We sell servo drives to machine builders and want a matching AC servo motor with a holding brake, made for us under contract.
It will drive robot and machine axes directly, some of them vertical, in sets with our existing drives and cables.

1. Volume: 10,000 motors a year.
2. Output: 1 kW, 4.78 N m continuous at 2000 rpm, 14.3 N m peak, 3500 rpm top speed.
3. Drive: 220 V class, three-phase, about 5 A at rated torque and 17 A at peak.
4. Machine side: 130 mm square flange, 110 mm h7 pilot 3 mm high, four M8 screws on a 145 mm circle.
5. Shaft: 24 mm h6, ending 55 mm ahead of the mounting face with 50 mm usable; 8 x 7 x 40 mm key with its middle 32 mm ahead of that face; M8 thread 20 mm deep in the end.
6. Shaft loads: 490 N across the shaft at the middle of the key, together with 196 N along it.
7. Brake: holds 9 N m with the power off, released by 24 V from the drive's relay. A held shaft may turn no more than half a degree.
8. Position feedback: 23 bits, serial, 5 V, with no lost motion between shaft and sensor.
9. Cables: MIL-DTL-5015 plugs. Shell size 22 with eight contacts carries phases, earth and brake; shell size 16 with seven contacts carries feedback. Both connectors sit on the same side of the motor.
10. Room: at most 180 mm behind the mounting face, and 200 mm from the flange's underside to the top of the capped connectors.
11. Mass: at most 8 kg.
12. Environment: IP65, halls up to 40 °C, no fan. Insulation distances to IEC 60664-1.
13. The shaft seal and the feedback unit can be replaced without taking the motor apart.

## Design

**What the numbers ask**

Rated power is 4.78 N m × 209 rad/s = 1.0 kW. The front bearing's middle lies 15 mm behind the mounting face and the rear one's 118.5 mm, so 490 N at the key puts 490 × 150.5 / 103.5 = 712 N on the front bearing and 222 N on the rear. The brake must hold 9 N m with worn or damp friction faces, not only with good ones.

**Design decisions**

1. **Enough torque from 17 A.** The stator has 12 teeth with one coil each, and the rotor has eight poles. The core is 118 mm across, 70 mm in the bore and 36 mm long.
   - Four coils of 55 turns in series make a phase. With 0.95 T in the gap, the flux linkage is 220 × 0.866 × 0.966 × 0.60 mWb = 0.110 Wb, or about 0.93 N m per ampere.
   - That means 5.1 A at rated torque and 15.4 A at peak, before saturation. A 30 mm core with the same winding would need 18.5 A, over the drive's limit.
   - The back EMF is about 113 V between lines at 2000 rpm and 198 V at 3500 rpm, so top speed is for light torque only.

2. **Smooth running at low speed.** Twelve slots and eight poles cog 24 times a turn, every 15°. The magnets stand in two rows offset by 7.5°, half that period, so the main cogging wave cancels. One stamped rotor sheet serves both rows, because the rear half is stacked upside down. Glue and a 0.3 mm glass band hold the magnets, with 0.7 mm of air left to the stator.

3. **Getting the heat out without a fan.** A phase has about 27 m of 0.85 mm wire, 1.1 Ω when hot, so copper loss is 3 × 5.1² × 1.1 = 86 W.
   - An aluminium frame shrunk on the core carries this to the flange and the grooved flats.
   - The alternative is a die-cast pot in one piece with the flange. Over 79 mm, 3° of core draft leaves a 4.1 mm wedge to bore away beside a wall of only 6 mm. A sawn length of 6063 extrusion has no draft and brings its grooves with it.
   - The interference is 0.2 mm, and the frame gains 0.00135 mm per kelvin on the core. The loosest fit, 0.14 mm, lets go about 104 K above room temperature, so the frame must stay near 100 °C or below. The brake coil adds 18 W and the core its loss; the frame's temperature must be worked out.

4. **Shaft loads and growth.** A sealed 6206 in front is the fixed bearing. Its outer ring is clamped between a flange lip and the bearing cover; its inner ring sits between a collar and a circlip.
   - With the wave washer's 90 N added to the axial load, the equivalent load is 0.56 × 712 + 2 × (196 + 90) = 971 N. At a 19.5 kN rating its life is (19.5 / 0.97)³ million turns, some 68,000 h at 2000 rpm. The shaft diameter chooses this bearing, not the load.
   - A 6204 at the rear slides against a wave washer, so the shaft can grow.
   - Bending at the 24 mm shoulder is 490 × 27 / 1357 = 9.7 MPa, or 29 MPa with a notch factor of 3; C45 endures some 250 MPa.

5. **Holding 9 N m when friction is poor.** Eight springs of 68 N press an armature on a lined disc, and the disc on a fixed plate. Each is 20.9 mm long when free and 14.2 mm in place, at 10.2 N/mm. Two faces at 33.75 mm mean radius hold 8 × 68 × 0.35 × 2 × 0.03375 = 12.9 N m, and 10.3 N m at a friction of 0.28. After 0.2 mm of wear the springs push about 66 N each, which still holds 8 × 66 × 0.28 × 2 × 0.03375 = 10.0 N m. Springs of 61 N would push 59 N by then and hold only 8.9 N m.
   - Two faces need 544 N in all, and one friction face would need 1088 N for the same torque. The coil's pull over the gap is estimated at 970 N when hot, so it could not lift 1088 N.
   - The coil lifts 68 N springs over less wear than 61 N ones. At 0.25 mm, the widest gap of a new brake, it still pulls at least 970 × (0.2 / 0.25)² = 621 N. After 0.2 mm of wear this sum leaves 243 N against the springs' 528 N. How much wear it can lift over must be worked out and tested hot.
   - Three 10.0 mm spacers, less a 4.6 mm armature and a 5.2 mm lining, set the 0.2 mm gap.
   - Splines with 0.1 mm of play give 0.26°, and the armature's notches 0.14°.

6. **Feedback without lost motion.** A bought 23-bit encoder with its own bearings is drawn onto a 1:10 taper on the shaft by one M4 screw. A leaf spring keeps its housing from turning. A separate coupling about 20 mm long would use up all the length that is left and add twist between shaft and sensor.

7. **Keeping water out and current in.** O-rings of 1.5 mm cord, squeezed to 1.15 mm, close both frame ends, the bearing cover and the encoder cover. Flat gaskets close the connectors, and a lip seal runs on a hardened 30 mm track. In the slots, liners stand 2.5 mm out of the core at each end, so the wire has that creepage to the iron.

8. **Short leads in a small block.** A ring-shaped board joins the 24 coil ends and forms the star point. Its header and the brake coil's socket open under one window in the frame. Three phase leads, an earth lead with its own frame screw and two brake leads go up to the power receptacle. Seven encoder leads stay under the rear cover, whose tower carries the second receptacle.

**How the pieces are made at 10,000 a year**

- Flange, bearing cover, rear bracket and encoder cover: die-cast A380 with drafted walls. Seats and spigots are turned afterwards.
- Frame and connector block: 6063 extrusion, sawn and machined.
- Core sheets: M400-50A from progressive dies, on strip that carries its bonding varnish.
- Bobbins: moulded PBT-GF30, the rear one round its terminal pins.
- Shaft: C45, turned, hardened under the seal and ground.
- Armature and fixed plate: stamped and ground on both faces, for flatness and because the armature's thickness helps to set the gap. The brake body is turned and the splined hub sintered.
- Bought: bearings, seal, O-rings, encoder, brake coil, receptacles, plugs, magnets and screws.

**Order of assembly**

1. Bond the stator, fit bobbins and liners, wind, push in the wedges, solder the board and varnish.
2. Heat the frame to 160 °C and set the stator in to its shoulder.
3. Build the rotor on the shaft, balance it and press on the brake hub.
4. Press on the flange with its bearing; fit circlip and bearing cover.
5. Lower the frame over the rotor on guide posts, against the magnets' pull.
6. Release the brake with 24 V, slide it onto the hub, then press on the rear bearing.
7. Fit the bracket, encoder and cover.
8. Plug in the power and brake leads beside the window, then close the block and store the encoder's offset.

**Service**

- The seal comes out with the bearing cover, after three screws at the front. The motor must be off its machine and the output key out of the shaft, because the key's corners stand higher than the seal's lip.
- The encoder is reached behind its cover. Its slim taper grips even with the M4 screw out, so the floor of its hollow shaft has an M5 thread, which the M4 screw passes through. With the leaf spring's screws out too, an M5 × 20 screw in that thread bears on the motor shaft's end and presses the encoder off. This takes less force than the M4 screw drew it on with, because the taper's slope helps. The thread may make the encoder a special. A new encoder needs its offset stored again.
- The brake lies ahead of the rear bearing, which must be pulled first.

**Check against the brief**

1. Volume: tooling suits 10,000 a year.
2. Output: to be tested; worked out above for rated and peak torque.
3. Current: about 5.1 A and 15.4 A before saturation; to be tested.
4. Flange: met, 130 mm square with a 110 × 3 mm pilot and 9 mm holes on 145 mm.
5. Shaft end: met, 24 mm, 50 mm usable, key at 32 mm, M8 20 mm deep.
6. Shaft loads: met, with 712 N on the front bearing for some 68,000 h.
7. Brake: 9 N m met at the lining's friction of 0.35, with 12.9 N m new and 12.5 N m worn; met too, at 10.0 N m, if a worn lining also drops to 0.28 and the springs are not all a tenth weak. Free movement is 0.4° as drawn; tolerances that keep splines and notches within 0.5° must still be set. Release when hot, and the wear it allows, are to be tested.
8. Feedback: met by the bought encoder on its taper.
9. Cables: shells, contacts and side met; pin layout and the encoder's protocol must be asked of the buyer.
10. Room: met, 160 mm behind the face and 181 mm high.
11. Mass: met at about 7.0 kg.
12. IP65 and temperature in a 40 °C hall: to be tested. Insulation: the liners' 2.5 mm only just reaches IEC 60664-1's creepage for 250 V at pollution degree 2; tolerances and the board's distances must be worked out.
13. Replacing the seal: met. Replacing the encoder: met, with an M5 screw to press it off its taper.

Still open: the winding has no temperature sensor and relies on the drive's overload watch, which the buyer must confirm suits it. The brake is for holding, with less than 0.2 mm of wear before the coil may fail to lift it; if tests show that this is too little, a stronger coil or a gap that can be reset is needed.

design.py (build123d, millimetres) builds the pieces and their assembly, and ends with product, the parts list, where each made piece names the folder of its shop programs. Its other words: bodies: what moves as one, the first standing still; joins: how the copies of a body hold; joints: a tree, each at 0 in the pose drawn; after: joints that move first; stops: copies that meet at the end of a range; springs: their two ends; cables: drawn only; order: each copy with the way it comes from, and how far; show: about six seconds of the product at work; stands: false if it is held, hung or bolted down; mounted: what a wall, door or bench holds; carries: the load of its use; yearly: how many are made in a year; spec: the ratings, loads, sizes and flows of such a product; drives: what moves each axis; tools: tool points with their payload. Part 1 of 2:

FILE: design.py
"""AC servo motor with holding brake: 130 mm frame, 1 kW, 4.78 N m at 2000 rpm.

Pieces on the motor's axis are built with z along it, toward the rear, and y up.
A station (..._AT) is a distance behind the mounting face.
"""
import math
from functools import cache

from build123d import *


# ---------------------------------------------------------------- shop sizes
STOCK = 0.5  # on die-cast faces that are machined
DRAFT, CORE_DRAFT, MOULD_DRAFT = 1.5, 3, 0.5  # die casting outside and inside; plastics
LEAD = 0.5  # lead-in chamfer
EDGE_BREAK = 0.3  # on cut edges that a hand meets
PLAY = 0.05  # a spigot is so much under its register
PITCH = {3: 0.5, 4: 0.7, 5: 0.8, 8: 1.25}
CLEAR = {3: 3.4, 4: 4.5, 5: 5.5}
CORD, GLAND_W, GLAND_DEEP, GLAND_OFF = 1.5, 2, 1.15, 1.5  # O-ring grooves, and their place on a spigot
SPIGOT_L = 5

# ---------------------------------------------------------------- housing
SIDE, FLAT_W, FLUTE_R, EDGE_R = 130, 84, 12, 1
HALF = SIDE / 2
CORNER_D, EAR_T, EAR_DRAFT, FLANGE_T = 165, 11, 1, 16
PILOT_D, PILOT_H = 110, 3  # IEC 60072 style register, h7
MOUNT_PCD, MOUNT_HOLE = 145, 9
TIE = (58, 35.5)  # first of four tie screws, in a pinwheel
NOTCH_W, NOTCH_DEEP = 12.4, 8  # as cast, at its mouth
FRONT_DOWEL, REAR_DOWEL, DOWEL_D, DOWEL_L, DOWEL_IN = (58.5, 28), (-58, 35.5), 3, 8, 5
EAR_SEAT, EAR_RIM, SPOT_FACE_D = 7.5, 2, 16.5  # the ears' backs are sunk inside a rim, and spot-faced for ISO 7089 M8 washers
# cored holes in a quarter of the flange's back: place, diameter, floor
CORED = [((-57.5, 33), 9, 4), *[((side * x, y), d, floor) for x, y, d, floor in ((60.2, 22, 4.5, 4), (50.5, 39.2, 4, 6)) for side in (1, -1)]]
RECESS_D, RECESS_AT = 93, 4.5
# The frame's registers are skimmed true to the core's bore once it is shrunk on
FRONT_REGISTER, REAR_REGISTER = 122, 116
WALL, HOLLOW_R, RIB_T, RIB_AT, RIBS = 4, 58, 2.5, 15, 6  # inside of the flange
BOSS_D, BOSS_AT = 9, 16.2
LIP_D, LIP_T = 56, 2  # behind the front bearing
FRAME_L = 79
GROOVES, GROOVE_W, GROOVE_DEEP = (24, 30, 36), 3, 2.5
TIE_THREAD, TIE_DRILL = 13.5, 16
WINDOW_W, WINDOW_L, WINDOW_R, WINDOW_AT = 22, 17, 3, 80.5  # under the block
EARTH = (-13, 65.5)  # x and station of the earth screw
LABEL_L, LABEL_H, LABEL_T, LABEL_AT, LABEL_DROP = 44, 26, 0.25, 55, 1

CAP_D, CAP_PCD, CAP_SCREWS = 92, 83, (90, 210, 330)  # bearing cover
CAP_NOTCH_W = 11.5
CAP_NOTCH_DEEP, CAP_NOTCH_R = 3, 1.5  # for low heads: the floor under them carries the clamp of the bearing
POCKETS, POCKET_R, POCKET_RIB, POCKET_DEEP, POCKET_BLEND = 6, (27.5, 35.5), 4.5, 2.5, 0.8
CAP_LEAD, CAP_HOLLOW_R, CAP_HOLLOW_DEEP = 0.3, (37.5, 43), 3.5
CAP_NIP = 0.2  # the cover stands so far off the flange, and its screws (1.5 N m) clamp the bearing's outer ring with 5 kN
SEAL_D, SEAL_W, SEAL_LIP = 47, 7, 1

BRACKET_AT, PLATE_T = FLANGE_T + FRAME_L, 5
DRUM_R, DRUM_BORE_R, DRUM_L = 55.5, 52.5, 20
PAD_W, PAD_L = 10, 8  # four pads centre the brake
COVER_REGISTER, COVER_PCD, COVER_SCREWS = 82, 100, (45, 135, 225, 315)
COVER_AT, COVER_L, COVER_R, COVER_T, COVER_RIM_R, COVER_RIM_T = BRACKET_AT + DRUM_L, 45, 43.5, 2.5, 54.5, 4
TOWER_W, TOWER_L, TOWER_TOP, TOWER_ROOM, TOWER_BOSS = 33.5, 35, 58.5, 27, 4.1

# ---------------------------------------------------------------- connectors
BLOCK_W, BLOCK_H, BLOCK_R, BLOCK_AT = 42.5, 24, 1, 71.5
BLOCK_ROOM, BLOCK_BOSS = 35, 5.8
GASKET_T, GASKET_GAP = 1, 0.8  # as cut; as squeezed, once the screws are tight on the metal feet
# MIL-DTL-5015 box receptacles, shell sizes 22 and 16
POWER = dict(flange=41, t=3.5, holes=31.75, thread=34.9, high=19.8, rear=31, pin=2.4, circle=19, pins=7, gasket=41.5, foot=2.5, cap=20.5)
SIGNAL = dict(flange=32.5, t=3, holes=24.6, thread=25.4, high=19.8, rear=22, pin=1.6, circle=10, pins=6, gasket=33, foot=2.3, cap=20)
SIGNAL_AT, REAR_L, CUP_L = 132.5, 6, 4
DUST_CAP_H, DUST_CAP_T, DUST_CAP_RIM, DUST_CAP_LIP = 16.5, 1.3, 2.3, 0.8
DUST_CAP_ROOM, DUST_CAP_RIBS, DUST_CAP_GRIP, DUST_CAP_FREE = 0.3, 12, 0.15, 4  # the ribs end short of the stiff ceiling
WASHER = {3: (5.6, 1), 4: (7, 1.2)}  # DIN 7980: outside, section
BLOCK_Z = SIDE + GASKET_GAP
POWER_Z = BLOCK_Z + BLOCK_H + GASKET_GAP
SIGNAL_Z = HALF + TOWER_TOP + GASKET_GAP

# ---------------------------------------------------------------- stator: 12 teeth, 55 turns of 0.85 mm wire on each
# The core is one ring, wound by a needle of 2.2 mm that has a lane as wide as the slot's mouth. Four layers fill 73% of a coil's room
STACK_AT, SHEET_T, SHEETS = 27, 0.5, 72
STACK_L = SHEET_T * SHEETS
STACK_END = STACK_AT + STACK_L
# The frame is shrunk on at 160 C. It gains 0.00135 mm a kelvin on the core: at 100 C the loosest fit, 0.14, still holds 200 N m
STATOR_D, STATOR_BORE, SHRINK_FIT = 118, 70, 0.2
TEETH, SHOE_U, YOKE_U, NECK_W, ROOT_W, SLOT_MOUTH = 12, 37, 52, 10.5, 11.5, 3  # u runs outward along a tooth
TOOTH_ANGLES = [105 + k * 360 / TEETH for k in range(TEETH)]
# One liner runs through each slot and stands out at both ends, and a wedge laps its flaps: 2.5 mm of creepage from wire to iron (IEC 60664-1)
LINER_T, LINER_OUT, LINER_R, WEDGE_W, WEDGE_T = 0.25, 2.5, 0.5, 8, 0.5
WIRE_D, COIL_U, END_TURN_H = 0.85, (37.8, 51.5), 4.7
BOBBIN_D, BOBBIN_BORE, BOBBIN_T, SADDLE_R, CHEEK_GAP = 113, 71, 2, 1, 8
LINER_L, SADDLE_H = STACK_L + 2 * LINER_OUT, LINER_OUT + SADDLE_R
CHEEK_H = SADDLE_H + END_TURN_H
STUDS, STUD_U, STUD_D, STUD_L, STUD_HOLE = 3, 55, 2.4, 3, 2.6  # they centre the bobbins on the core
POST_U, POST_D, PIN_V, PIN_POST_H, PEG_V, PEG_POST_H = 53.8, 3.6, 3.2, 6, 9, 9  # posts for terminal pins and board; v runs across a tooth
PIN_D, PIN_L, PIN_DEEP = 1.2, 10, 3.5  # moulded in
PEGS, PEG_D, PEG_HEAD_D, PEG_HEAD_T = 6, 2, 3.2, 0.8
BOARD_D, BOARD_BORE, BOARD_T, BOARD_AT = 114, 92, 1.6, STACK_END + PEG_POST_H
PIN_HOLE, PEG_HOLE, HEADER_HOLE = 1.5, 2.2, 1.6
HEADER_W, HEADER_L, HEADER_R, HEADER_PITCH, HEADER_PIN_R = 18, 8, (47.5, 56.5), 5, 54.5
PLUG_TOP = 63  # over the axis

# ---------------------------------------------------------------- rotor: 8 poles in two rows
SHAFT_D, SHAFT_OUT, SHOULDER_AT, SHOULDER_R = 24, 55, -5, 1  # shaft end h6
END_THREAD, END_DRILL = 20, 24  # M8
KEY_W, KEY_H, KEY_DEEP, KEY_L, KEY_AT = 8, 7, 4, 40, -32  # DIN 6885 A
KEYWAY_W = KEY_W - 0.03  # P9, tight on the key
FRONT_BEARING, FRONT_BEARING_AT = (30, 62, 16), 7  # 6206
REAR_BEARING, REAR_BEARING_AT = (20, 47, 14), 111.5  # 6204
SEAT_FIT, FRONT_GRIP, REAR_FLOAT = 0.01, 0.02, 0.02  # shaft seats k5; the front outer ring is tight in N6, the rear one slides in G6
CREEP_GLAND_DEEP = 1.3  # a greased O-ring in the rear seat keeps the sliding ring from creeping round
COLLAR_D, CORE_SEAT_D, HUB_SEAT_D, NECK_D = 38, 34, 28, 26
RELIEF_W, RELIEF_DEEP = 1.1, 0.25  # at ground shoulders
FRONT_CLIP = dict(t=1.5, lug=5, b=3.5, groove=28.6, slot=1.6)  # DIN 471 30 x 1.5
POLES, SKEW, CORE_D, CORE_FLAT_U, CORE_HOLE_D, CORE_HOLE_PCD = 8, 7.5, 66.2, 30.5, 6, 48
TAB_W, TAB_DEEP = 5, 2.5  # keyway for the laminations
MAGNET_W, MAGNET_T, MAGNET_EDGE, MAGNET_L, BAND_T = 23, 3.5, 1.3, 17.8, 0.3
RING_D, RING_T, RING_FIT = 54, 3, 0.06  # balance rings
TAPER_D, TAPER, TAPER_AT, TAPER_L, TAIL_THREAD, TAIL_DRILL = 9, 0.1, 131, 10, 8.6, 10  # the encoder's seat: taper 9 mm, 1 : 10, with M4
COLLAR_AT = FRONT_BEARING_AT + FRONT_BEARING[2]
TAIL_AT = REAR_BEARING_AT + REAR_BEARING[2] + 0.5
SHAFT_END = TAPER_AT + TAPER_L

# ---------------------------------------------------------------- brake: 8 springs x 68 N x 0.35 x 2 faces x 33.75 mm = 12.9 N m
# Worn by 0.2 and at a friction of 0.28 it still holds 10 N m. Hot and at 21.6 V the coil pulls 970 N over the gap, and at least 620 N at 0.25
# The gap is the spacer less the armature and the lined disc, each finished to 0.015: 0.2 +- 0.05. The wear it allows is to be tested hot
BRAKE_D, BRAKE_BORE, BRAKE_L, BRAKE_GAP = 92, 30, 21, 0.2
BRAKE_COIL_R, BRAKE_COIL_DEEP, OUTLET_W, OUTLET_DEEP = (26, 37.5), 16, 7, 4
SPRINGS, SPRING_PCD, SPRING_D, SPRING_WIRE, SPRING_COILS, SPRING_FREE = 8, 42, 6, 1, 8, 20.9
SPRING_HOLE, SPRING_DEEP = 6.3, 14
ARMATURE_T, FIXED_PLATE_T, FIXED_PLATE_BORE = 4.6, 3.2, 50
DISC_D, DISC_T, DISC_NOTCHES, DISC_NOTCH_D = 70, 1.52, 8, 6  # notches in its rim key the lining
LINING_D, LINING_BORE, LINING_T = 75, 60, 5.2  # the spacers keep it within 0.5 of the axis
SPACER_D, SPACER_BORE, SPACER_PCD, SPACER_ANGLES, SPACER_PLAY = 7, 4.2, 83, (30, 150, 270), 0.1
BRAKE_PCD, BRAKE_SCREWS = 66, (90, 210, 330)
SPLINES, SPLINE_W, SPLINE_ROOT_D, SPLINE_TIP_D, SPLINE_PLAY, SPLINE_LEAD = 16, 4, 42, 47, 0.1, 1.1  # 0.4 degrees of backlash in all
HUB_AT, HUB_L, HUB_FIT, HUB_KEY_L, HUB_KEYWAY = 66.5, 18, 0.025, 16, 3.3  # pressed on
SOCKET_W, SOCKET_L, SOCKET_AT = 10, 6, 85.5  # on the brake coil
BRAKE_AT = COVER_AT - WALL - BRAKE_L
ARMATURE_AT = BRAKE_AT - BRAKE_GAP - ARMATURE_T
SPACER_AT = ARMATURE_AT - LINING_T
DISC_AT = SPACER_AT + LINING_T / 2
SPACER_L = BRAKE_AT - SPACER_AT

# ---------------------------------------------------------------- encoder: it rides on the shaft's taper, and a leaf spring keeps its housing from turning
WAVE_H, WAVE_BORE = 2.2, 38  # working height of the wave washer, and the opening behind it
ENCODER_AT, ENCODER_PCD, ENCODER_SCREWS = 130.5, 62, (30, 150, 270)
ENCODER_D, ENCODER_L, ENCODER_HUB_D, ENCODER_HUB_END, ENCODER_JACK = 46, 23, 14, 15, 5  # M5 presses it off; the M4 screw passes through
LEAF_T, LEAF_CRANK, LEAF_R, LEAF_SPAN, LEAF_EAR = 0.3, 2, (24.5, 28), 60, 7
ENCODER_PLUG_AT, ENCODER_PLUG_H, ENCODER_PLUG_PITCH = 144, 4, 2  # underneath

LOW = (Align.CENTER, Align.CENTER, Align.MIN)
HIGH = (Align.CENTER, Align.CENTER, Align.MAX)
POINT = math.tan(math.radians(31))  # a twist drill's cone, per radius


# ================================================================ helpers
def lean(height, angle):
    return height * math.tan(math.radians(angle))


def turned(point, angle):
    x, y, a = point[0], point[1], math.radians(angle)
    return (x * math.cos(a) - y * math.sin(a), x * math.sin(a) + y * math.cos(a), *point[2:])


def circle_of(pcd, angles):
    return [turned((pcd / 2, 0), a) for a in angles]


def square_of(pitch):
    return [turned((pitch / 2, pitch / 2), a) for a in (0, 90, 180, 270)]


def outline(points, plane=Plane.XY):
    """A face through corners (x, y) or (x, y, radius)."""
    with BuildSketch(plane) as face:
        Polygon(*[p[:2] for p in points], align=None)
        for x, y, *radius in points:
            if radius:
                fillet(face.vertices().sort_by_distance((x, y, 0))[0], radius[0])
    return face.sketch


def half_section(points):
    """A half section through corners (r, z), to be revolved about z."""
    return outline(points, Plane.XZ)


def ring_section(r0, r1, z0, z1):
    return half_section([(r0, z0), (r1, z0), (r1, z1), (r0, z1)])


def blind_hole(d, deep, drill, drilled):
    """A thread or reamed seat with its drilled hole, from z = 0 toward -z."""
    with BuildPart() as hole:
        revolve(half_section([(0, 0), (d / 2, 0), (d / 2, -deep), (drill / 2, -deep), (drill / 2, -drilled), (0, -drilled - POINT * drill / 2)]),
                Axis.Z)
    return hole.part


def tap_drill(m):
    return round(m - PITCH[m] + 0.01, 1)


def tapped_hole(m, deep, drilled):
    return blind_hole(m, deep, tap_drill(m), drilled)


def facing_front(points, z):
    return [Location((x, y, z), (180, 0, 0)) for x, y in points]


def facing_rear(points, z):
    return [Location((x, y, z)) for x, y in points]


TIES = [turned(TIE, a) for a in (0, 90, 180, 270)]
MOUNTS = circle_of(MOUNT_PCD, (45, 135, 225, 315))
CROSS = [turned(p, a) for a in (0, 90, 180, 270) for p in [(HALF, FLAT_W / 2, EDGE_R), (FLAT_W / 2, FLAT_W / 2, FLUTE_R), (FLAT_W / 2, HALF, EDGE_R)]]


def notch(point, width, z):
    """The outline of a screw's notch, open toward +x."""
    with BuildSketch(Plane.XY.offset(z)) as face:
        with Locations((point[0] + width, point[1])):
            SlotCenterToCenter(2 * width, width)
    return face.sketch


def arc_pocket(radii, span, rib, corner, z):
    """The outline of a pocket between two radii and two ribs that stand span degrees apart, the first along +x."""
    with BuildSketch(Plane.XY.offset(z)) as face:
        Circle(radii[1])
        Circle(radii[0], mode=Mode.SUBTRACT)
        for angle, side in ((0, -1), (span, 1)):
            with Locations(Location(turned((0, side * (SIDE - rib) / 2), angle), angle)):
                Rectangle(2 * SIDE, SIDE, mode=Mode.SUBTRACT)
        fillet(face.vertices(), corner)
    return face.sketch


def cast_pocket(sketch, deep, draft=CORE_DRAFT, radius=0.8):
    """What a die's core leaves: drafted walls and a rounded floor. It goes toward +z, or toward -z if deep is negative."""
    with BuildPart() as pocket:
        extrude(sketch, deep, taper=draft)
        fillet(pocket.edges().group_by(Axis.Z)[-1 if deep > 0 else 0], radius)
    return pocket.part


def cross(side, pitch, r):
    """A square whose corners are cut away, at r round four screws."""
    with BuildSketch() as face:
        Rectangle(side, side)
        with Locations(*[(x + math.copysign(r, x), y + math.copysign(r, y)) for x, y in square_of(pitch)]):
            RectangleRounded(4 * r, 4 * r, r, mode=Mode.SUBTRACT)
    return face.sketch


def gasket_rebate(shell, side):
    """What is milled from a face to take a gasket, from z = 0 up. Four feet are left round the screws."""
    with BuildPart() as rebate:
        extrude(cross(side + 1, shell["holes"], shell["foot"]), GASKET_GAP)
    return rebate.part


def clover(room, pitch, boss, plane=Plane.XY):
    """A square opening whose corners are filled by four screw bosses."""
    with BuildSketch(plane) as face:
        add(cross(room, pitch, boss))
        fillet([v for v in face.vertices() if min(abs(v.X), abs(v.Y)) < pitch / 2 - boss + 0.01 < room / 2 - 0.1 < max(abs(v.X), abs(v.Y))], 1)
    return face.sketch


def spigot_cut(d, shoulder, way, out):
    """What the lathe takes from round a spigot: its shoulder, O-ring groove, lead-in and end."""
    r, z = (d - PLAY) / 2, lambda s: shoulder + way * s
    groove = d / 2 - GLAND_DEEP
    return half_section([(out, z(0)), (r, z(0)), (r, z(GLAND_OFF)), (groove, z(GLAND_OFF)), (groove, z(GLAND_OFF + GLAND_W)),
                         (r, z(GLAND_OFF + GLAND_W)), (r, z(SPIGOT_L - LEAD)), (r - LEAD - 1, z(SPIGOT_L + 1)), (out, z(SPIGOT_L + 1))])


# ================================================================ housing
def ear_pockets():
    middle = FLAT_W / 2 + FLUTE_R
    with BuildSketch(Plane.XY.offset(EAR_T)) as face:
        with Locations(*square_of(2 * middle)):
            Circle(FLUTE_R - 0.2)
        Rectangle(SIDE - 2 * EAR_RIM, SIDE - 2 * EAR_RIM, mode=Mode.INTERSECT)
        Circle(CORNER_D / 2 - EAR_RIM, mode=Mode.INTERSECT)
        fillet(face.vertices(), 2)
    return cast_pocket(face.sketch, EAR_SEAT + STOCK - EAR_T)


@cache
def flange_casting():
    """Origin: the middle of the mounting face. Parted at the back of the ears."""
    bore, lip_end, spigot_end = FRONT_BEARING[1] / 2, COLLAR_AT + LIP_T, FLANGE_T + SPIGOT_L
    web = RECESS_AT + WALL
    with BuildPart() as casting:
        with BuildSketch(Plane.XY.offset(EAR_T)):
            Rectangle(SIDE, SIDE)
            Circle(CORNER_D / 2, mode=Mode.INTERSECT)
        extrude(amount=-EAR_T - STOCK, taper=EAR_DRAFT)
        extrude(outline(CROSS, Plane.XY.offset(EAR_T)), FLANGE_T - EAR_T + STOCK, taper=DRAFT)
        revolve(half_section([(0, -PILOT_H), (PILOT_D / 2 + STOCK, -PILOT_H), (PILOT_D / 2 + STOCK + 0.1, -STOCK, 0.6), (PILOT_D / 2 + 2, -STOCK),
                              (PILOT_D / 2 + 2, 0), (0, 0)]), Axis.Z)
        revolve(half_section([(0, FLANGE_T), (FRONT_REGISTER / 2 + STOCK, FLANGE_T), (FRONT_REGISTER / 2 + 0.3, spigot_end), (0, spigot_end)]),
                Axis.Z)
        revolve(half_section([(0, FLANGE_T), (bore + 3, FLANGE_T), (bore + 2.8, lip_end), (0, lip_end)]), Axis.Z)
        # the room for the front end winding
        revolve(half_section([(bore + 2.8, lip_end), (bore + 2.8 + lean(lip_end - web, CORE_DRAFT), web, 1.5), (RECESS_D / 2 + WALL - 0.3, web, 1.5),
                              (RECESS_D / 2 + WALL, WALL, 1.5), (HOLLOW_R - lean(spigot_end - WALL, DRAFT), WALL, 1.5),
                              (HOLLOW_R + lean(lip_end - spigot_end, DRAFT), lip_end)]), Axis.Z, mode=Mode.SUBTRACT)
        with BuildSketch(Plane.XY.offset(WALL - 1)):  # ribs
            with PolarLocations((bore + HOLLOW_R) / 2 + 1, RIBS, CAP_SCREWS[0]):
                Rectangle(HOLLOW_R - bore, RIB_T + 1)
        extrude(amount=RIB_AT - WALL + 1, taper=2.5)
        foot = BOSS_D / 2 + lean(BOSS_AT - web, CORE_DRAFT)
        boss = revolve(half_section([(0, web - 1), (foot + 1.5, web - 1), (foot, web + 0.5, 1), (BOSS_D / 2, BOSS_AT, 0.8), (0, BOSS_AT)]), Axis.Z,
                       mode=Mode.PRIVATE)
        with PolarLocations(CAP_PCD / 2, len(CAP_SCREWS), CAP_SCREWS[0]):  # bosses for the cover's screws
            add(boss)
        # the recess for the bearing cover, and the bearing seat
        revolve(half_section([(0, -PILOT_H), (RECESS_D / 2 - 0.3, -PILOT_H), (RECESS_D / 2 - 0.7, RECESS_AT - STOCK, 0.8),
                              (bore - 0.3, RECESS_AT - STOCK), (bore - 0.8, COLLAR_AT - STOCK, 0.6), (LIP_D / 2, COLLAR_AT - STOCK),
                              (LIP_D / 2 + 0.2, lip_end), (0, lip_end)]), Axis.Z, mode=Mode.SUBTRACT)
        tie_notch = cast_pocket(notch(TIE, NOTCH_W, -STOCK), NOTCH_DEEP + STOCK)
        with PolarLocations(0, len(TIES)):
            add(tie_notch, mode=Mode.SUBTRACT)
        add(ear_pockets(), mode=Mode.SUBTRACT)
        for point, d, floor in CORED:
            hole = revolve(half_section([(0, floor), (d / 2 - lean(FLANGE_T - floor, CORE_DRAFT), floor, 0.8), (d / 2, FLANGE_T + STOCK),
                                         (0, FLANGE_T + STOCK)]), Axis.Z, mode=Mode.PRIVATE)
            with Locations(*[turned(point, a) for a in (0, 90, 180, 270)]):
                add(hole, mode=Mode.SUBTRACT)
        with Locations(*facing_rear(MOUNTS, -STOCK)):
            Cone(MOUNT_HOLE / 2 - 0.25, MOUNT_HOLE / 2 - 0.8, EAR_T + STOCK, align=LOW, mode=Mode.SUBTRACT)
    return casting.part


FRONT_SEAT_R = (FRONT_BEARING[1] - FRONT_GRIP) / 2
REBATE_AT = RECESS_AT - CAP_NIP + GLAND_DEEP  # the bearing cover's O-ring lies in a rebate at the seat's mouth
FLANGE_BORES = [(RECESS_D / 2 + LEAD, -PILOT_H), (RECESS_D / 2, LEAD - PILOT_H), (RECESS_D / 2, RECESS_AT), (FRONT_SEAT_R + GLAND_W, RECESS_AT),
                (FRONT_SEAT_R + GLAND_W, REBATE_AT), (FRONT_SEAT_R + CAP_LEAD, REBATE_AT), (FRONT_SEAT_R, REBATE_AT + CAP_LEAD),
                (FRONT_SEAT_R, COLLAR_AT), (LIP_D / 2 - 1, COLLAR_AT)]
CAP_SCREW_L, CAP_THREAD, CAP_DRILL, DOWEL_ROOM = 12, 8.6, 9.8, 4


def make_front_flange():
    with BuildPart() as flange:
        add(flange_casting())
        revolve(half_section([(PILOT_D / 2 - LEAD, -PILOT_H), (PILOT_D / 2, LEAD - PILOT_H), (PILOT_D / 2, 0), (SIDE, 0), (SIDE, -PILOT_H)]), Axis.Z,
                mode=Mode.SUBTRACT)
        revolve(half_section([(0, -PILOT_H), *FLANGE_BORES, (0, FLANGE_BORES[-1][1])]), Axis.Z, mode=Mode.SUBTRACT)
        revolve(spigot_cut(FRONT_REGISTER, FLANGE_T, 1, SIDE), Axis.Z, mode=Mode.SUBTRACT)
        with Locations(*MOUNTS):
            Hole(MOUNT_HOLE / 2)
        mounting_face = flange.faces().filter_by_position(Axis.Z, -0.01, 0.01).sort_by(SortBy.AREA)[-1]
        mouths = mounting_face.inner_wires().sort_by(SortBy.LENGTH)[:len(MOUNTS)]
        chamfer([edge for rim in (mounting_face.outer_wire(), *mouths) for edge in rim.edges()], EDGE_BREAK)
        with Locations(*facing_rear(MOUNTS, EAR_SEAT)):
            Cylinder(SPOT_FACE_D / 2, FLANGE_T, align=LOW, mode=Mode.SUBTRACT)
        with Locations(*TIES):
            Hole(CLEAR[5] / 2)
        with Locations(*facing_front(circle_of(CAP_PCD, CAP_SCREWS), RECESS_AT)):
            add(tapped_hole(4, CAP_THREAD, CAP_DRILL), mode=Mode.SUBTRACT)
        with Locations((*FRONT_DOWEL, FLANGE_T)):
            add(blind_hole(DOWEL_D + 0.1, DOWEL_ROOM - 1, DOWEL_D + 0.1, DOWEL_ROOM), mode=Mode.SUBTRACT)
    return flange.part


CAP_T, CAP_SPIGOT_END = PILOT_H + RECESS_AT - CAP_NIP, PILOT_H + FRONT_BEARING_AT


@cache
def bearing_cover_casting():
    """Origin: the middle of its front face. Parted at its back."""
    back, spigot = CAP_T + STOCK, FRONT_BEARING[1] / 2
    with BuildPart() as casting:
        revolve(half_section([(SEAL_D / 2 - 0.3, 0), (CAP_D / 2 - lean(back, DRAFT), 0, 0.4), (CAP_D / 2, back), (spigot + STOCK, back),
                              (spigot + 0.3, CAP_SPIGOT_END + STOCK), (SEAL_D / 2 - 0.3, CAP_SPIGOT_END + STOCK),
                              (SEAL_D / 2 - 0.8, SEAL_LIP + STOCK), (SEAL_D / 2 - 1.2, SEAL_LIP + STOCK), (SEAL_D / 2 - 1.1, SEAL_LIP - 0.2)]),
                Axis.Z)
        pocket = cast_pocket(arc_pocket(POCKET_R, 360 / POCKETS, POCKET_RIB, 2.2, 0), POCKET_DEEP, draft=20, radius=1)
        screw_notch = cast_pocket(notch((CAP_PCD / 2, 0), CAP_NOTCH_W, 0), CAP_NOTCH_DEEP, radius=CAP_NOTCH_R)
        hollow = cast_pocket(arc_pocket(CAP_HOLLOW_R, 360 / len(CAP_SCREWS), CAP_NOTCH_W + 6, 2, back), -CAP_HOLLOW_DEEP - STOCK, draft=6)
        with PolarLocations(0, POCKETS, CAP_SCREWS[0]):
            add(pocket, mode=Mode.SUBTRACT)
        mouths = casting.faces().sort_by(Axis.Z)[0].inner_wires().sort_by(SortBy.LENGTH)[:POCKETS]
        fillet([edge for mouth in mouths for edge in mouth.edges()], POCKET_BLEND)
        with PolarLocations(0, len(CAP_SCREWS), CAP_SCREWS[0]):
            add([screw_notch, hollow], mode=Mode.SUBTRACT)
        with Locations(*facing_rear(circle_of(CAP_PCD, CAP_SCREWS), CAP_NOTCH_DEEP)):
            Cone(CLEAR[4] / 2 + 0.2, CLEAR[4] / 2, back - CAP_NOTCH_DEEP, align=LOW, mode=Mode.SUBTRACT)
    return casting.part


CAP_SPIGOT_R = FRONT_SEAT_R - PLAY / 2
CAP_OUTSIDE = [(CAP_SPIGOT_R - CAP_LEAD, CAP_SPIGOT_END), (CAP_SPIGOT_R, CAP_SPIGOT_END - CAP_LEAD), (CAP_SPIGOT_R, CAP_T), (CAP_D / 2 + 1, CAP_T)]
CAP_INSIDE = [(LIP_D / 2, CAP_SPIGOT_END), (LIP_D / 2 - 0.8, CAP_SPIGOT_END - 0.8), (SEAL_D / 2 + 0.3, CAP_SPIGOT_END - 0.8),
              (SEAL_D / 2, SEAL_LIP + SEAL_W - 0.1), (SEAL_D / 2, SEAL_LIP), (SEAL_D / 2 - 2, SEAL_LIP)]


def make_bearing_cover():
    with BuildPart() as cover:
        add(bearing_cover_casting())
        revolve(half_section([*CAP_INSIDE[::-1], *CAP_OUTSIDE, (CAP_D / 2 + 1, CAP_T + 5), (SEAL_D / 2 - 2, CAP_T + 5)]), Axis.Z, mode=Mode.SUBTRACT)
    return cover.part


def frame_section():
    """The extruded outline, with its cooling grooves."""
    with BuildSketch() as face:
        add(outline(CROSS))
        with PolarLocations(HALF, 4):
            with Locations(*[(0, side * offset) for offset in GROOVES for side in (1, -1)]):
                RectangleRounded(2 * GROOVE_DEEP, GROOVE_W, 0.8, mode=Mode.SUBTRACT)
    return face.sketch


FRAME_BORES = [(FRONT_REGISTER / 2 + LEAD, 0), (FRONT_REGISTER / 2, 2 * LEAD), (FRONT_REGISTER / 2, SPIGOT_L + 0.5),
               (STATOR_D / 2 + LEAD, SPIGOT_L + 0.5), (STATOR_D / 2, SPIGOT_L + 1.5), (STATOR_D / 2, STACK_END - FLANGE_T),
               (REAR_REGISTER / 2, STACK_END - FLANGE_T), (REAR_REGISTER / 2, FRAME_L - 2 * LEAD), (REAR_REGISTER / 2 + LEAD, FRAME_L)]
BLOCK_THREAD, BLOCK_DRILL, DOWEL_SEAT = 5.7, 6.5, DOWEL_D - 0.02
BLOCK_SCREWS = [(x, BLOCK_AT + y) for x, y in square_of(POWER["holes"])]


def on_top(x, station, origin):
    """On the motor's upper side, looking up, for a piece whose z starts at the station origin."""
    return lambda height: Location((-x, height, station - origin), (-90, 0, 0))


def make_frame():
    """Origin: the middle of its front end."""
    with BuildPart() as frame:
        extrude(frame_section(), FRAME_L)
        revolve(half_section([(0, 0), *FRAME_BORES, (0, FRAME_L)]), Axis.Z, mode=Mode.SUBTRACT)
        with Locations(*facing_front(TIES, 0), *facing_rear(TIES, FRAME_L)):
            add(tapped_hole(5, TIE_THREAD, TIE_DRILL), mode=Mode.SUBTRACT)
        with Locations(*facing_front([FRONT_DOWEL], 0), *facing_rear([REAR_DOWEL], FRAME_L)):
            add(blind_hole(DOWEL_SEAT, DOWEL_IN + 0.5, DOWEL_D - 0.2, DOWEL_IN + 2), mode=Mode.SUBTRACT)
        with BuildSketch(on_top(0, WINDOW_AT, FLANGE_T)(HALF)):
            RectangleRounded(WINDOW_W, WINDOW_L, WINDOW_R)
        extrude(amount=-12, mode=Mode.SUBTRACT)
        with Locations(*[on_top(x, y, FLANGE_T)(HALF) for x, y in BLOCK_SCREWS]):
            add(tapped_hole(3, BLOCK_THREAD, BLOCK_DRILL), mode=Mode.SUBTRACT)
        with Locations(on_top(*EARTH, FLANGE_T)(HALF)):  # M4 through the wall, inside the block's gasket
            Cylinder(2, 12, align=HIGH, mode=Mode.SUBTRACT)
    return frame.part


BRAKE_SEAT, BRACKET_END = DRUM_L - WALL, ENCODER_AT - BRACKET_AT
WAVE_SEAT = REAR_BEARING_AT + REAR_BEARING[2] + WAVE_H - BRACKET_AT
COVER_THREAD, COVER_DRILL, ENCODER_THREAD, ENCODER_DRILL = 7.2, 8.5, 8, 9.5


@cache
def rear_bracket_casting():
    """Origin: the middle of the face that lies on the frame. Parted there."""
    bore, ring, end = REAR_BEARING[1] / 2, COVER_REGISTER / 2, BRACKET_END + STOCK
    with BuildPart() as casting:
        extrude(outline(CROSS, Plane.XY.offset(-STOCK)), PLATE_T + STOCK, taper=DRAFT)
        revolve(half_section([(0, -SPIGOT_L), (REAR_REGISTER / 2 + 0.3, -SPIGOT_L), (REAR_REGISTER / 2 + STOCK, 0), (DRUM_R + 2, 0),
                              (DRUM_R + 2, PLATE_T), (DRUM_R, PLATE_T, 1.5), (DRUM_R - lean(DRUM_L - PLATE_T, DRAFT), DRUM_L + STOCK, 1),
                              (ring + STOCK, DRUM_L + STOCK), (ring + 0.3, DRUM_L + SPIGOT_L), (ring - 3, DRUM_L + SPIGOT_L),
                              (ring - 3.4, DRUM_L, 0.8), (bore + 4.6, DRUM_L, 1), (bore + 3.8, end), (0, end)]), Axis.Z)
        with BuildSketch(Plane.XY.offset(DRUM_L - 1)):  # bosses for the encoder
            with PolarLocations(ENCODER_PCD / 2 - 2, len(ENCODER_SCREWS), ENCODER_SCREWS[0]):
                SlotCenterToCenter(4, 8)
        extrude(amount=end - DRUM_L + 1, taper=2.5)
        revolve(half_section([(0, -SPIGOT_L), (DRUM_BORE_R, -SPIGOT_L), (DRUM_BORE_R - lean(SPIGOT_L + BRAKE_SEAT, CORE_DRAFT), BRAKE_SEAT, 1.5),
                              (BRAKE_D / 2 - 1, BRAKE_SEAT), (BRAKE_D / 2 - 1.5, BRAKE_SEAT - STOCK), (bore - 0.3, BRAKE_SEAT - STOCK),
                              (bore - 0.8, WAVE_SEAT - STOCK, 0.6), (WAVE_BORE / 2 - 0.6, WAVE_SEAT - STOCK), (WAVE_BORE / 2 - 0.4, end),
                              (0, end)]), Axis.Z, mode=Mode.SUBTRACT)
        with BuildSketch(Plane.XY.offset(BRAKE_SEAT + 1)):  # pads that centre the brake and take the cover's screws
            with PolarLocations(BRAKE_D / 2 + 3.4, len(COVER_SCREWS), COVER_SCREWS[0]):
                RectangleRounded(8.4, PAD_W, 2)
        extrude(amount=-PAD_L - 1, taper=CORE_DRAFT)
    return casting.part


REAR_SEAT_R = (REAR_BEARING[1] + REAR_FLOAT) / 2
BRACKET_BORES = [(BRAKE_D / 2 + PLAY + LEAD, BRAKE_SEAT - PAD_L), (BRAKE_D / 2 + PLAY, BRAKE_SEAT - PAD_L + LEAD), (BRAKE_D / 2 + PLAY, BRAKE_SEAT),
                 (REAR_SEAT_R + LEAD, BRAKE_SEAT), (REAR_SEAT_R, BRAKE_SEAT + LEAD), (REAR_SEAT_R, WAVE_SEAT), (WAVE_BORE / 2, WAVE_SEAT),
                 (WAVE_BORE / 2, BRACKET_END - LEAD), (WAVE_BORE / 2 + LEAD, BRACKET_END)]
CREEP_RING_AT = REAR_BEARING_AT + REAR_BEARING[2] / 2
CREEP_GLAND = (REAR_SEAT_R + CREEP_GLAND_DEEP, *[CREEP_RING_AT - BRACKET_AT + side * GLAND_W / 2 for side in (-1, 1)])  # floor, from, to


def make_rear_bracket():
    with BuildPart() as bracket:
        add(rear_bracket_casting())
        revolve(spigot_cut(REAR_REGISTER, 0, -1, SIDE), Axis.Z, mode=Mode.SUBTRACT)
        revolve(spigot_cut(COVER_REGISTER, DRUM_L, 1, HALF), Axis.Z, mode=Mode.SUBTRACT)
        revolve(half_section([(0, BRACKET_BORES[0][1]), *BRACKET_BORES, (HALF, BRACKET_END), (HALF, BRACKET_END + 1), (0, BRACKET_END + 1)]), Axis.Z,
                mode=Mode.SUBTRACT)
        revolve(ring_section(0, *CREEP_GLAND), Axis.Z, mode=Mode.SUBTRACT)
        with Locations(*TIES):
            Hole(CLEAR[5] / 2)
        with Locations(REAR_DOWEL):
            Hole((DOWEL_D + 0.1) / 2)
        with Locations(*circle_of(BRAKE_PCD, BRAKE_SCREWS)):
            Hole(CLEAR[4] / 2)
        with Locations(*facing_rear(circle_of(COVER_PCD, COVER_SCREWS), DRUM_L)):
            add(tapped_hole(4, COVER_THREAD, COVER_DRILL), mode=Mode.SUBTRACT)
        with Locations(*facing_rear(circle_of(ENCODER_PCD, ENCODER_SCREWS), BRACKET_END)):
            add(tapped_hole(3, ENCODER_THREAD, ENCODER_DRILL), mode=Mode.SUBTRACT)
    return bracket.part


TOWER_SCREWS = [(x, SIGNAL_AT + y) for x, y in square_of(SIGNAL["holes"])]
TOWER_THREAD, TOWER_DRILL = 7, 8.3


def cover_room():
    """The inside of the encoder cover as it is cast."""
    mouth, deep = COVER_REGISTER / 2 - 0.4, COVER_L - COVER_T
    with BuildPart() as room:
        revolve(half_section([(0, -STOCK), (mouth, -STOCK), (mouth - lean(deep, 2), deep, 3), (0, deep)]), Axis.Z)
    return room.part


def tower_room():
    """The way for the encoder's leads, formed by a slide."""
    with BuildPart() as room:
        extrude(clover(TOWER_ROOM, SIGNAL["holes"], TOWER_BOSS, Plane(on_top(0, SIGNAL_AT, COVER_AT)(TOWER_TOP + 2))), -28, taper=1.8)
    return room.part


@cache
def encoder_cover_casting():
    """Origin: the middle of its joint face. Parted there. Its shape is"""
    with BuildPart() as casting:
        revolve(half_section([(0, -STOCK), (COVER_RIM_R, -STOCK), (COVER_RIM_R - 0.2, COVER_RIM_T, 0.8), (COVER_R, COVER_RIM_T, 1.5),
                              (COVER_R - lean(COVER_L - COVER_RIM_T, 2), COVER_L, 5), (0, COVER_L)]), Axis.Z)
        with BuildSketch(Plane.XY.offset(-STOCK)):
            with Locations((0, TOWER_TOP + GASKET_GAP + 1)):
                Rectangle(TOWER_W, TOWER_TOP / 2, align=(Align.CENTER, Align.MAX))
        extrude(amount=TOWER_L + STOCK, taper=0.9)
        add(cover_room(), mode=Mode.SUBTRACT)
        add(tower_room(), mode=Mode.SUBTRACT)
        with Locations(*facing_rear(circle_of(COVER_PCD, COVER_SCREWS), -STOCK)):
            Cone(CLEAR[4] / 2, CLEAR[4] / 2 + 0.3, COVER_RIM_T + STOCK, align=LOW, mode=Mode.SUBTRACT)
    return casting.part


COVER_BORE = [(COVER_REGISTER / 2 + LEAD, 0), (COVER_REGISTER / 2, 2 * LEAD), (COVER_REGISTER / 2, SPIGOT_L + 0.5),
              (COVER_REGISTER / 2 - 1, SPIGOT_L + 1.5)]


def make_encoder_cover():
    with BuildPart() as cover:
        add(encoder_cover_casting())
        revolve(half_section([(0, -1), (SIDE, -1), (SIDE, 0), *COVER_BORE, (0, COVER_BORE[-1][1])]), Axis.Z, mode=Mode.SUBTRACT)
        with Locations(on_top(0, SIGNAL_AT, COVER_AT)(TOWER_TOP + GASKET_GAP)):
            Box(2 * TOWER_W, 2 * TOWER_L, 3, align=LOW, mode=Mode.SUBTRACT)
        with Locations(on_top(0, SIGNAL_AT, COVER_AT)(TOWER_TOP)):
            add(gasket_rebate(SIGNAL, TOWER_L), mode=Mode.SUBTRACT)
        with Locations(*[on_top(x, y, COVER_AT)(TOWER_TOP + GASKET_GAP) for x, y in TOWER_SCREWS]):
            add(tapped_hole(3, TOWER_THREAD, TOWER_DRILL), mode=Mode.SUBTRACT)
    return cover.part


def block_section():
    with BuildSketch() as face:
        RectangleRounded(BLOCK_W, BLOCK_W, BLOCK_R)
        add(clover(BLOCK_ROOM, POWER["holes"], BLOCK_BOSS), mode=Mode.SUBTRACT)
    return face.sketch


def make_connector_block():
    with BuildPart() as block:
        extrude(block_section(), BLOCK_H + 2 * GASKET_GAP)
        with Locations((0, 0, 0), (0, 0, BLOCK_H + GASKET_GAP)):
            add(gasket_rebate(POWER, BLOCK_W), mode=Mode.SUBTRACT)
        with Locations(*square_of(POWER["holes"])):
            Hole(CLEAR[3] / 2)
    return block.part


def gasket(shell, opening):
    with BuildPart() as sheet:
        with BuildSketch():
            add(cross(shell["gasket"], shell["holes"], shell["foot"] + 0.2))
            add(opening, mode=Mode.SUBTRACT)
        extrude(amount=GASKET_T)
    return sheet.part


def make_block_gasket():
    return gasket(POWER, clover(BLOCK_ROOM, POWER["holes"], BLOCK_BOSS))


def make_signal_gasket():
    with BuildSketch() as opening:
        Circle(SIGNAL["rear"] / 2 + 0.5)
    return gasket(SIGNAL, opening.sketch)


def dust_cap(shell):
    """Origin: the middle of its ceiling. Its thin skirt stretches over the thread, on ribs."""
    r, skirt, crest = shell["thread"] / 2 + DUST_CAP_ROOM, DUST_CAP_T - DUST_CAP_H, shell["thread"] / 2 - DUST_CAP_GRIP
    out, rib_r = r + DUST_CAP_T, 0.7
    with BuildPart() as cap:
        revolve(half_section([(0, 0), (r, 0, 0.4), (r + lean(-skirt, MOULD_DRAFT + 0.1), skirt), (out - 0.1, skirt, 0.6), (out + 0.1, -1, 1.5),
                              (out + DUST_CAP_RIM, DUST_CAP_T - DUST_CAP_LIP), (out + DUST_CAP_RIM - 0.02, DUST_CAP_T, 0.3), (0, DUST_CAP_T)]),
                Axis.Z)
        rib = revolve(half_section([(0, 2 - DUST_CAP_FREE), (rib_r, -DUST_CAP_FREE), (rib_r - 0.08, skirt + 3), (0, skirt + 0.5)]), Axis.Z,
                      mode=Mode.PRIVATE)
        with PolarLocations(crest + rib_r, DUST_CAP_RIBS):
            add(rib)
    return cap.part


def make_power_cap():
    return dust_cap(POWER)


def make_signal_cap():
    return dust_cap(SIGNAL)


def make_rating_plate():
    with BuildPart() as plate:
        with BuildSketch():
            RectangleRounded(LABEL_L, LABEL_H, 1)
        extrude(amount=LABEL_T)
    return plate.part


# ================================================================ stator
def tooth_edge(u):
    """Half the width of a tooth at u."""
    return (NECK_W + (ROOT_W - NECK_W) * (u - SHOE_U) / (YOKE_U - SHOE_U)) / 2


def slot_edge(u, gap):
    """How far from a tooth's middle a line lies that leaves gap to its twin in the slot."""
    half = math.pi / TEETH
    return u * math.tan(half) - gap / 2 / math.cos(half)


HALF_PITCH = 180 / TEETH
SHOE_S = turned((SHOE_U, NECK_W / 2), -HALF_PITCH)[0]  # the backs of two shoes lie in one plane, so far out along their slot


def slot_walls():
    """The corners of a slot along +x, from one shoe round to the other."""
    side = [turned(p, -HALF_PITCH) for p in ((SHOE_U, NECK_W / 2), (YOKE_U, ROOT_W / 2))]
    return [*side, (YOKE_U / math.cos(math.radians(HALF_PITCH)), 0), *[(s, -w) for s, w in side[::-1]]]


def slot_corners():
    """The slot that follows the tooth along +x, with its mouth, from inside the bore."""
    mouth = [(STATOR_BORE / 2 - 2, -SLOT_MOUTH / 2), (SHOE_S, -SLOT_MOUTH / 2)]
    return [turned(p, HALF_PITCH) for p in (*mouth, *slot_walls(), *[(s, -w) for s, w in mouth[::-1]])]


def slotted_ring(outside, bore):
    with BuildSketch() as face:
        Circle(outside / 2)
        Circle(bore / 2, mode=Mode.SUBTRACT)
        with PolarLocations(0, TEETH):
            add(outline(slot_corners()), mode=Mode.SUBTRACT)
    return face.sketch


def make_stator_lamination():
    with BuildPart() as sheet:
        with BuildSketch():
            add(slotted_ring(STATOR_D + SHRINK_FIT, STATOR_BORE))
            with PolarLocations(STUD_U, STUDS):
                Circle(STUD_HOLE / 2, mode=Mode.SUBTRACT)
        extrude(amount=SHEET_T)
    return sheet.part


def make_slot_liner():
    """In the slot along +x. Origin: on the motor's axis, in the middle of the stack."""
    with BuildPart() as liner:
        with BuildSketch():
            add(outline([(*corner, LINER_R) for corner in slot_walls()]))
            offset(amount=-LINER_T, mode=Mode.SUBTRACT)
            with Locations((SHOE_S, 0)):
                Rectangle(4 * LINER_T, SLOT_MOUTH, mode=Mode.SUBTRACT)
        extrude(amount=LINER_L / 2, both=True)
    return liner.part


def make_slot_wedge():
    with BuildPart() as wedge:
        with BuildSketch():
            RectangleRounded(WEDGE_W, LINER_L, 2)
        extrude(amount=WEDGE_T)
    return wedge.part


PIN_PLACES = [turned((POST_U, side * PIN_V), k * 360 / TEETH) for k in range(TEETH) for side in (-1, 1)]  # start and finish of each coil
PEG_PLACES = [turned((POST_U, PEG_V), k * 360 / PEGS) for k in range(PEGS)]


def both_sides(points):
    """An outline that is symmetric about the x axis, from its corners on the +y side."""
    return outline([*[(u, -v) for u, v in points], *points[::-1]])


def cheek(sketch, height):
    """A moulded wall with 1 degree of draft."""
    with BuildPart() as wall:
        extrude(sketch, height, dir=(0, 0, 1))
        draft(wall.faces().filter_by(Axis.Z, reverse=True), Plane.XY.offset(sketch.center().Z), 1)
    return wall.part


@cache
def bobbin():
    """One ring for an end of the core: a saddle between two cheeks on each tooth. Origin: on the motor's axis, in the end face of the stack."""
    (u0, u1), wall = COIL_U, YOKE_U + BOBBIN_T
    with BuildPart() as saddle:
        extrude(both_sides([(u, tooth_edge(u)) for u in (SHOE_U, YOKE_U + 1)]), SADDLE_H)
        fillet(saddle.edges().group_by(Axis.Z)[-1].sort_by(SortBy.LENGTH)[-2:], SADDLE_R)
        extrude(both_sides([(u, tooth_edge(u) - BOBBIN_T) for u in (u0 + 1, u1 - 1)]), SADDLE_H - BOBBIN_T, taper=2, mode=Mode.SUBTRACT)
    # the inner cheek stands forward over the tooth, which keeps the wire out of the wedge's way
    shoe = [turned((s, -SLOT_MOUTH / 2), HALF_PITCH) for s in (BOBBIN_BORE / 2, SHOE_S)]
    inner = cheek(both_sides([(BOBBIN_BORE / 2, NECK_W / 4), *shoe, (SHOE_U, NECK_W / 2), (u0, NECK_W / 2 - 1.5 * SADDLE_R)]), CHEEK_H)
    # the outer cheeks leave a way for the wire behind each tooth
    half = [turned(p, -HALF_PITCH) for p in ((YOKE_U, slot_edge(YOKE_U, 0)), (YOKE_U, CHEEK_GAP / 2), (wall, CHEEK_GAP / 2), (wall, slot_edge(wall, 0)))]
    outer = cheek(outline([*half, *[(s, -w) for s, w in half[2:0:-1]]], Plane.XY.offset(BOBBIN_T)), CHEEK_H - BOBBIN_T)
    with BuildPart() as ring:
        with BuildSketch():
            Circle(BOBBIN_D / 2)
            RegularPolygon(YOKE_U, TEETH, major_radius=False, rotation=HALF_PITCH, mode=Mode.SUBTRACT)
        extrude(amount=BOBBIN_T)
        for feature, angle in ((saddle.part, 0), (inner, 0), (outer, HALF_PITCH)):
            with PolarLocations(0, TEETH, angle):
                add(feature)
        with PolarLocations(STUD_U, STUDS):
            Cone(STUD_D / 2 - 0.2, STUD_D / 2, STUD_L, align=HIGH)
    return ring.part


def make_front_bobbin():
    return bobbin()


def terminal_bobbin():
    """With posts for the terminal pins and for the board."""
    with BuildPart() as ring:
        add(bobbin())
        with BuildSketch(Plane.XY.offset(BOBBIN_T)):
            with PolarLocations(POST_U, TEETH):
                Rectangle(POST_D, 2 * PIN_V + POST_D + 1)
                Rectangle(POST_D, 2 * PIN_V - POST_D, mode=Mode.SUBTRACT)  # the way in for the coil's start
        extrude(amount=PIN_POST_H - BOBBIN_T, taper=1)
        with Locations(*facing_rear(PEG_PLACES, BOBBIN_T)):
            Cone(POST_D / 2 - 0.05, POST_D / 2 - 0.2, PEG_POST_H - BOBBIN_T, align=LOW)
    return ring.part


PIN_FEET = facing_rear(PIN_PLACES, PIN_POST_H - PIN_DEEP)


def make_rear_bobbin():
    with BuildPart() as ring:
        add(terminal_bobbin())
        with Locations(*PIN_FEET):
            add(make_terminal_pin(), mode=Mode.SUBTRACT)
        with Locations(*facing_rear(PEG_PLACES, PEG_POST_H)):
            Cylinder(PEG_D / 2, BOARD_T, align=LOW)
        with Locations(*facing_rear(PEG_PLACES, PEG_POST_H + BOARD_T)):  # the pegs' ends, melted over the board
            Cone(PEG_HEAD_D / 2, PEG_D / 2, PEG_HEAD_T, align=LOW)
    return ring.part


def make_terminal_pin():
    with BuildPart() as pin:
        Cylinder(PIN_D / 2, PIN_L, align=LOW)
        chamfer(pin.edges().sort_by(Axis.Z)[-1], 0.4)
    return pin.part


def make_coil():
    """Round the tooth along +x. Origin: on the motor's axis, in the middle of the stack."""
    saddle, post, inside = STACK_L / 2 + SADDLE_H, STACK_L / 2 + PIN_POST_H, COIL_U[1] - WIRE_D
    with BuildPart() as coil:
        for mode in (Mode.ADD, Mode.SUBTRACT):
            for u in COIL_U:
                inner = tooth_edge(u) + LINER_T
                side, end = (slot_edge(u, SLOT_MOUTH) - inner, END_TURN_H) if mode == Mode.ADD else (0, 0)
                with BuildSketch(Plane.YZ.offset(u)):
                    RectangleRounded(2 * (inner + side), 2 * (saddle + end), SADDLE_R + max(side, end))
            loft(mode=mode)
        with Locations(*facing_rear(PIN_PLACES[:2], post)):  # each end is wrapped twice round its pin
            add(tube(PIN_D + 2 * WIRE_D, PIN_D, 2 * WIRE_D))
        with BuildLine() as start:  # it comes in between the posts, under the first layer
            FilletPolyline((inside, 0, saddle + 0.6), (POST_U, 0, saddle + 0.6), (POST_U, 0, post + 0.6), (POST_U, 1 - PIN_V, post + 0.6), radius=1)
        with BuildSketch(Plane(start.line @ 0, z_dir=(1, 0, 0))):
            Circle(WIRE_D / 2)
        sweep(path=start.line)
        with Locations(Location((inside, PIN_V, post + 1.1), (0, 90, 0))):  # the finish leaves the top layer
            Cylinder(WIRE_D / 2, POST_U - 1 - inside, align=LOW)
    return coil.part


HEADER_PINS = [(k * HEADER_PITCH, HEADER_PIN_R) for k in (-1, 0, 1)]

def make_connection_board():
    with BuildPart() as board:
        with BuildSketch():
            Circle(BOARD_D / 2)
            Circle(BOARD_BORE / 2, mode=Mode.SUBTRACT)
            for places, d in ((PIN_PLACES, PIN_HOLE), (PEG_PLACES, PEG_HOLE)):
                with Locations(*[turned(p, TOOTH_ANGLES[0]) for p in places]):
                    Circle(d / 2, mode=Mode.SUBTRACT)
            with Locations(*HEADER_PINS):
                Circle(HEADER_HOLE / 2, mode=Mode.SUBTRACT)
        extrude(amount=BOARD_T)
    return board.part


def plug_nose(width, length, plane=Plane.XY):
    """The outline of a plug's nose and of its socket: one corner is cut, as a key."""
    w, l = width / 2, length / 2
    return outline([(-w, -l), (w, -l), (w, l - 1), (w - 1, l), (-w, l)], plane)


NOSE_L, NOSE_GRIP = 5, 0.06  # a plug is so much larger than its socket


def make_phase_header():
    """Origin: on the motor's axis, in the board's rear face. It opens upward."""
    with BuildPart() as header:
        with Locations((0, HEADER_R[0], 0)):
            Box(HEADER_W, HEADER_R[1] - HEADER_R[0], HEADER_L, align=(Align.CENTER, Align.MIN, Align.MIN))
        extrude(plug_nose(HEADER_W - 2, HEADER_L - 2, Plane(on_top(0, HEADER_L / 2, 0)(HEADER_R[1]))), -NOSE_L, mode=Mode.SUBTRACT)
        with Locations(*HEADER_PINS):
            Cylinder(HEADER_HOLE / 2 - 0.15, BOARD_T + 0.6, align=HIGH)
    return header.part


def plug(width, length, high, poles, pitch, wire):
    """Origin: the mouth of its socket; the nose points to -z."""
    with BuildPart() as body:
        Box(width, length, high, align=LOW)
        chamfer(body.edges().group_by(Axis.Z)[-1], 0.4)
        extrude(plug_nose(width - 2 + NOSE_GRIP, length - 2 + NOSE_GRIP), -NOSE_L)
        with Locations((0, 0, high)):
            with GridLocations(pitch, 0, poles, 1):
                Hole(wire / 2 + 0.1, 2)
    return body.part


PHASE_WIRE, EARTH_WIRE, BRAKE_WIRE, SIGNAL_WIRE, BRAKE_PITCH = 1.8, 2.2, 1.5, 1.1, 4  # over the insulation
SIGNAL_LEADS = SIGNAL["pins"] + 1
ENCODER_PLUG = (ENCODER_PLUG_PITCH * (SIGNAL_LEADS + 1), 5)


def make_phase_plug():
    return plug(HEADER_W, HEADER_L, PLUG_TOP - HEADER_R[1], 3, HEADER_PITCH, PHASE_WIRE)


def make_brake_plug():
    return plug(SOCKET_W, SOCKET_L, PLUG_TOP - HEADER_R[1], 2, BRAKE_PITCH, BRAKE_WIRE)


def make_encoder_plug():
    return plug(*ENCODER_PLUG, ENCODER_PLUG_H, SIGNAL_LEADS, ENCODER_PLUG_PITCH, SIGNAL_WIRE)


# ================================================================ rotor
# each step of the shaft: diameter, from, to
STEPS = [(SHAFT_D, -SHAFT_OUT, SHOULDER_AT), (FRONT_BEARING[0] + SEAT_FIT, SHOULDER_AT, COLLAR_AT), (COLLAR_D, COLLAR_AT, STACK_AT - RING_T),
         (CORE_SEAT_D, STACK_AT - RING_T, HUB_AT), (HUB_SEAT_D + HUB_FIT, HUB_AT, HUB_AT + HUB_L + 1), (NECK_D, HUB_AT + HUB_L + 1, REAR_BEARING_AT),
         (REAR_BEARING[0] + SEAT_FIT, REAR_BEARING_AT, TAIL_AT)]
# each groove: floor diameter, from, width
SHAFT_GROOVES = [(FRONT_CLIP["groove"], FRONT_BEARING_AT - FRONT_CLIP["slot"], FRONT_CLIP["slot"]),
                 (FRONT_BEARING[0] - 2 * RELIEF_DEEP, COLLAR_AT - RELIEF_W, RELIEF_W),
                 *[(d - 2 * RELIEF_DEEP, start, RELIEF_W) for d, start, _ in (STEPS[3], STEPS[4], STEPS[6])]]
# each keyway: width, middle, length, height of its floor over the axis
KEYWAYS = [(KEYWAY_W, KEY_AT, KEY_L, SHAFT_D / 2 - KEY_DEEP), (KEYWAY_W, HUB_AT + HUB_L / 2, HUB_KEY_L, HUB_SEAT_D / 2 - KEY_DEEP),
           (TAB_W, (STACK_AT + HUB_AT) / 2, HUB_AT - STACK_AT + TAB_W, CORE_SEAT_D / 2 - TAB_DEEP)]
SEAL_NOSE, END_SINK, TAIL_SINK = (0.7, 1.5), 9.5, 5  # lead-in for the seal; centres for grinding


def taper_r(station):
    return (TAPER_D - TAPER * (station - TAPER_AT)) / 2


def shaft_profile():
    """Radius and station of each corner, from the front; a third number is a radius."""
    front, track, collar, *rear = [(d / 2, start, end) for d, start, end in STEPS]
    points = [(front[0] - LEAD, front[1]), (front[0], front[1] + LEAD), (front[0], front[2], SHOULDER_R), (track[0] - SEAL_NOSE[0], track[1]),
              (track[0], track[1] + SEAL_NOSE[1]), (track[0], track[2]), (collar[0], collar[1]), (collar[0], collar[2])]
    for r, start, end in rear:
        points += [(r, start), (r, end - LEAD), (r - LEAD, end)]
    return [*points, (TAPER_D / 2, TAIL_AT, SHOULDER_R), (TAPER_D / 2, TAPER_AT), (taper_r(SHAFT_END - LEAD), SHAFT_END - LEAD),
            (taper_r(SHAFT_END) - LEAD, SHAFT_END)]


def make_shaft():
    """Origin: on its axis, in the mounting face. The keyways look up."""
    with BuildPart() as shaft:
        revolve(half_section([(0, -SHAFT_OUT), *shaft_profile(), (0, SHAFT_END)]), Axis.Z)
        for d, start, width in SHAFT_GROOVES:
            revolve(ring_section(d / 2, COLLAR_D, start, start + width), Axis.Z, mode=Mode.SUBTRACT)
        for width, middle, length, floor in KEYWAYS:
            with BuildSketch(on_top(0, middle, 0)(floor)):
                SlotOverall(length, width, rotation=90)
            extrude(amount=KEY_H, mode=Mode.SUBTRACT)
        for end, m, deep, drilled, sink in ((facing_front([(0, 0)], -SHAFT_OUT), 8, END_THREAD, END_DRILL, END_SINK),
                                            (facing_rear([(0, 0)], SHAFT_END), 4, TAIL_THREAD, TAIL_DRILL, TAIL_SINK)):
            with Locations(*end):
                add(tapped_hole(m, deep, drilled), mode=Mode.SUBTRACT)
                Cone(0, sink / 2, sink / 2 / math.tan(math.radians(30)), align=HIGH, mode=Mode.SUBTRACT)
    return shaft.part


POLE_ANGLES = [90 + SKEW / 2 + k * 360 / POLES for k in range(POLES)]


def make_rotor_lamination():
    """The tab looks up, half the skew off a pole: the rear half core is stacked upside down."""
    with BuildPart() as sheet:
        with BuildSketch():
            Circle(CORE_D / 2)
            with PolarLocations(CORE_FLAT_U + MAGNET_T, POLES, POLE_ANGLES[0]):  # seats, with nibs left between the magnets
                Rectangle(2 * MAGNET_T, MAGNET_W + 0.1, mode=Mode.SUBTRACT)
            with PolarLocations(CORE_HOLE_PCD / 2, POLES, POLE_ANGLES[0]):
                Circle(CORE_HOLE_D / 2, mode=Mode.SUBTRACT)
            Circle((CORE_SEAT_D + PLAY) / 2, mode=Mode.SUBTRACT)
            with Locations((0, CORE_SEAT_D / 2 + 0.3)):
                Rectangle(TAB_W - 0.1, 2 * TAB_DEEP)
        extrude(amount=SHEET_T)
    return sheet.part
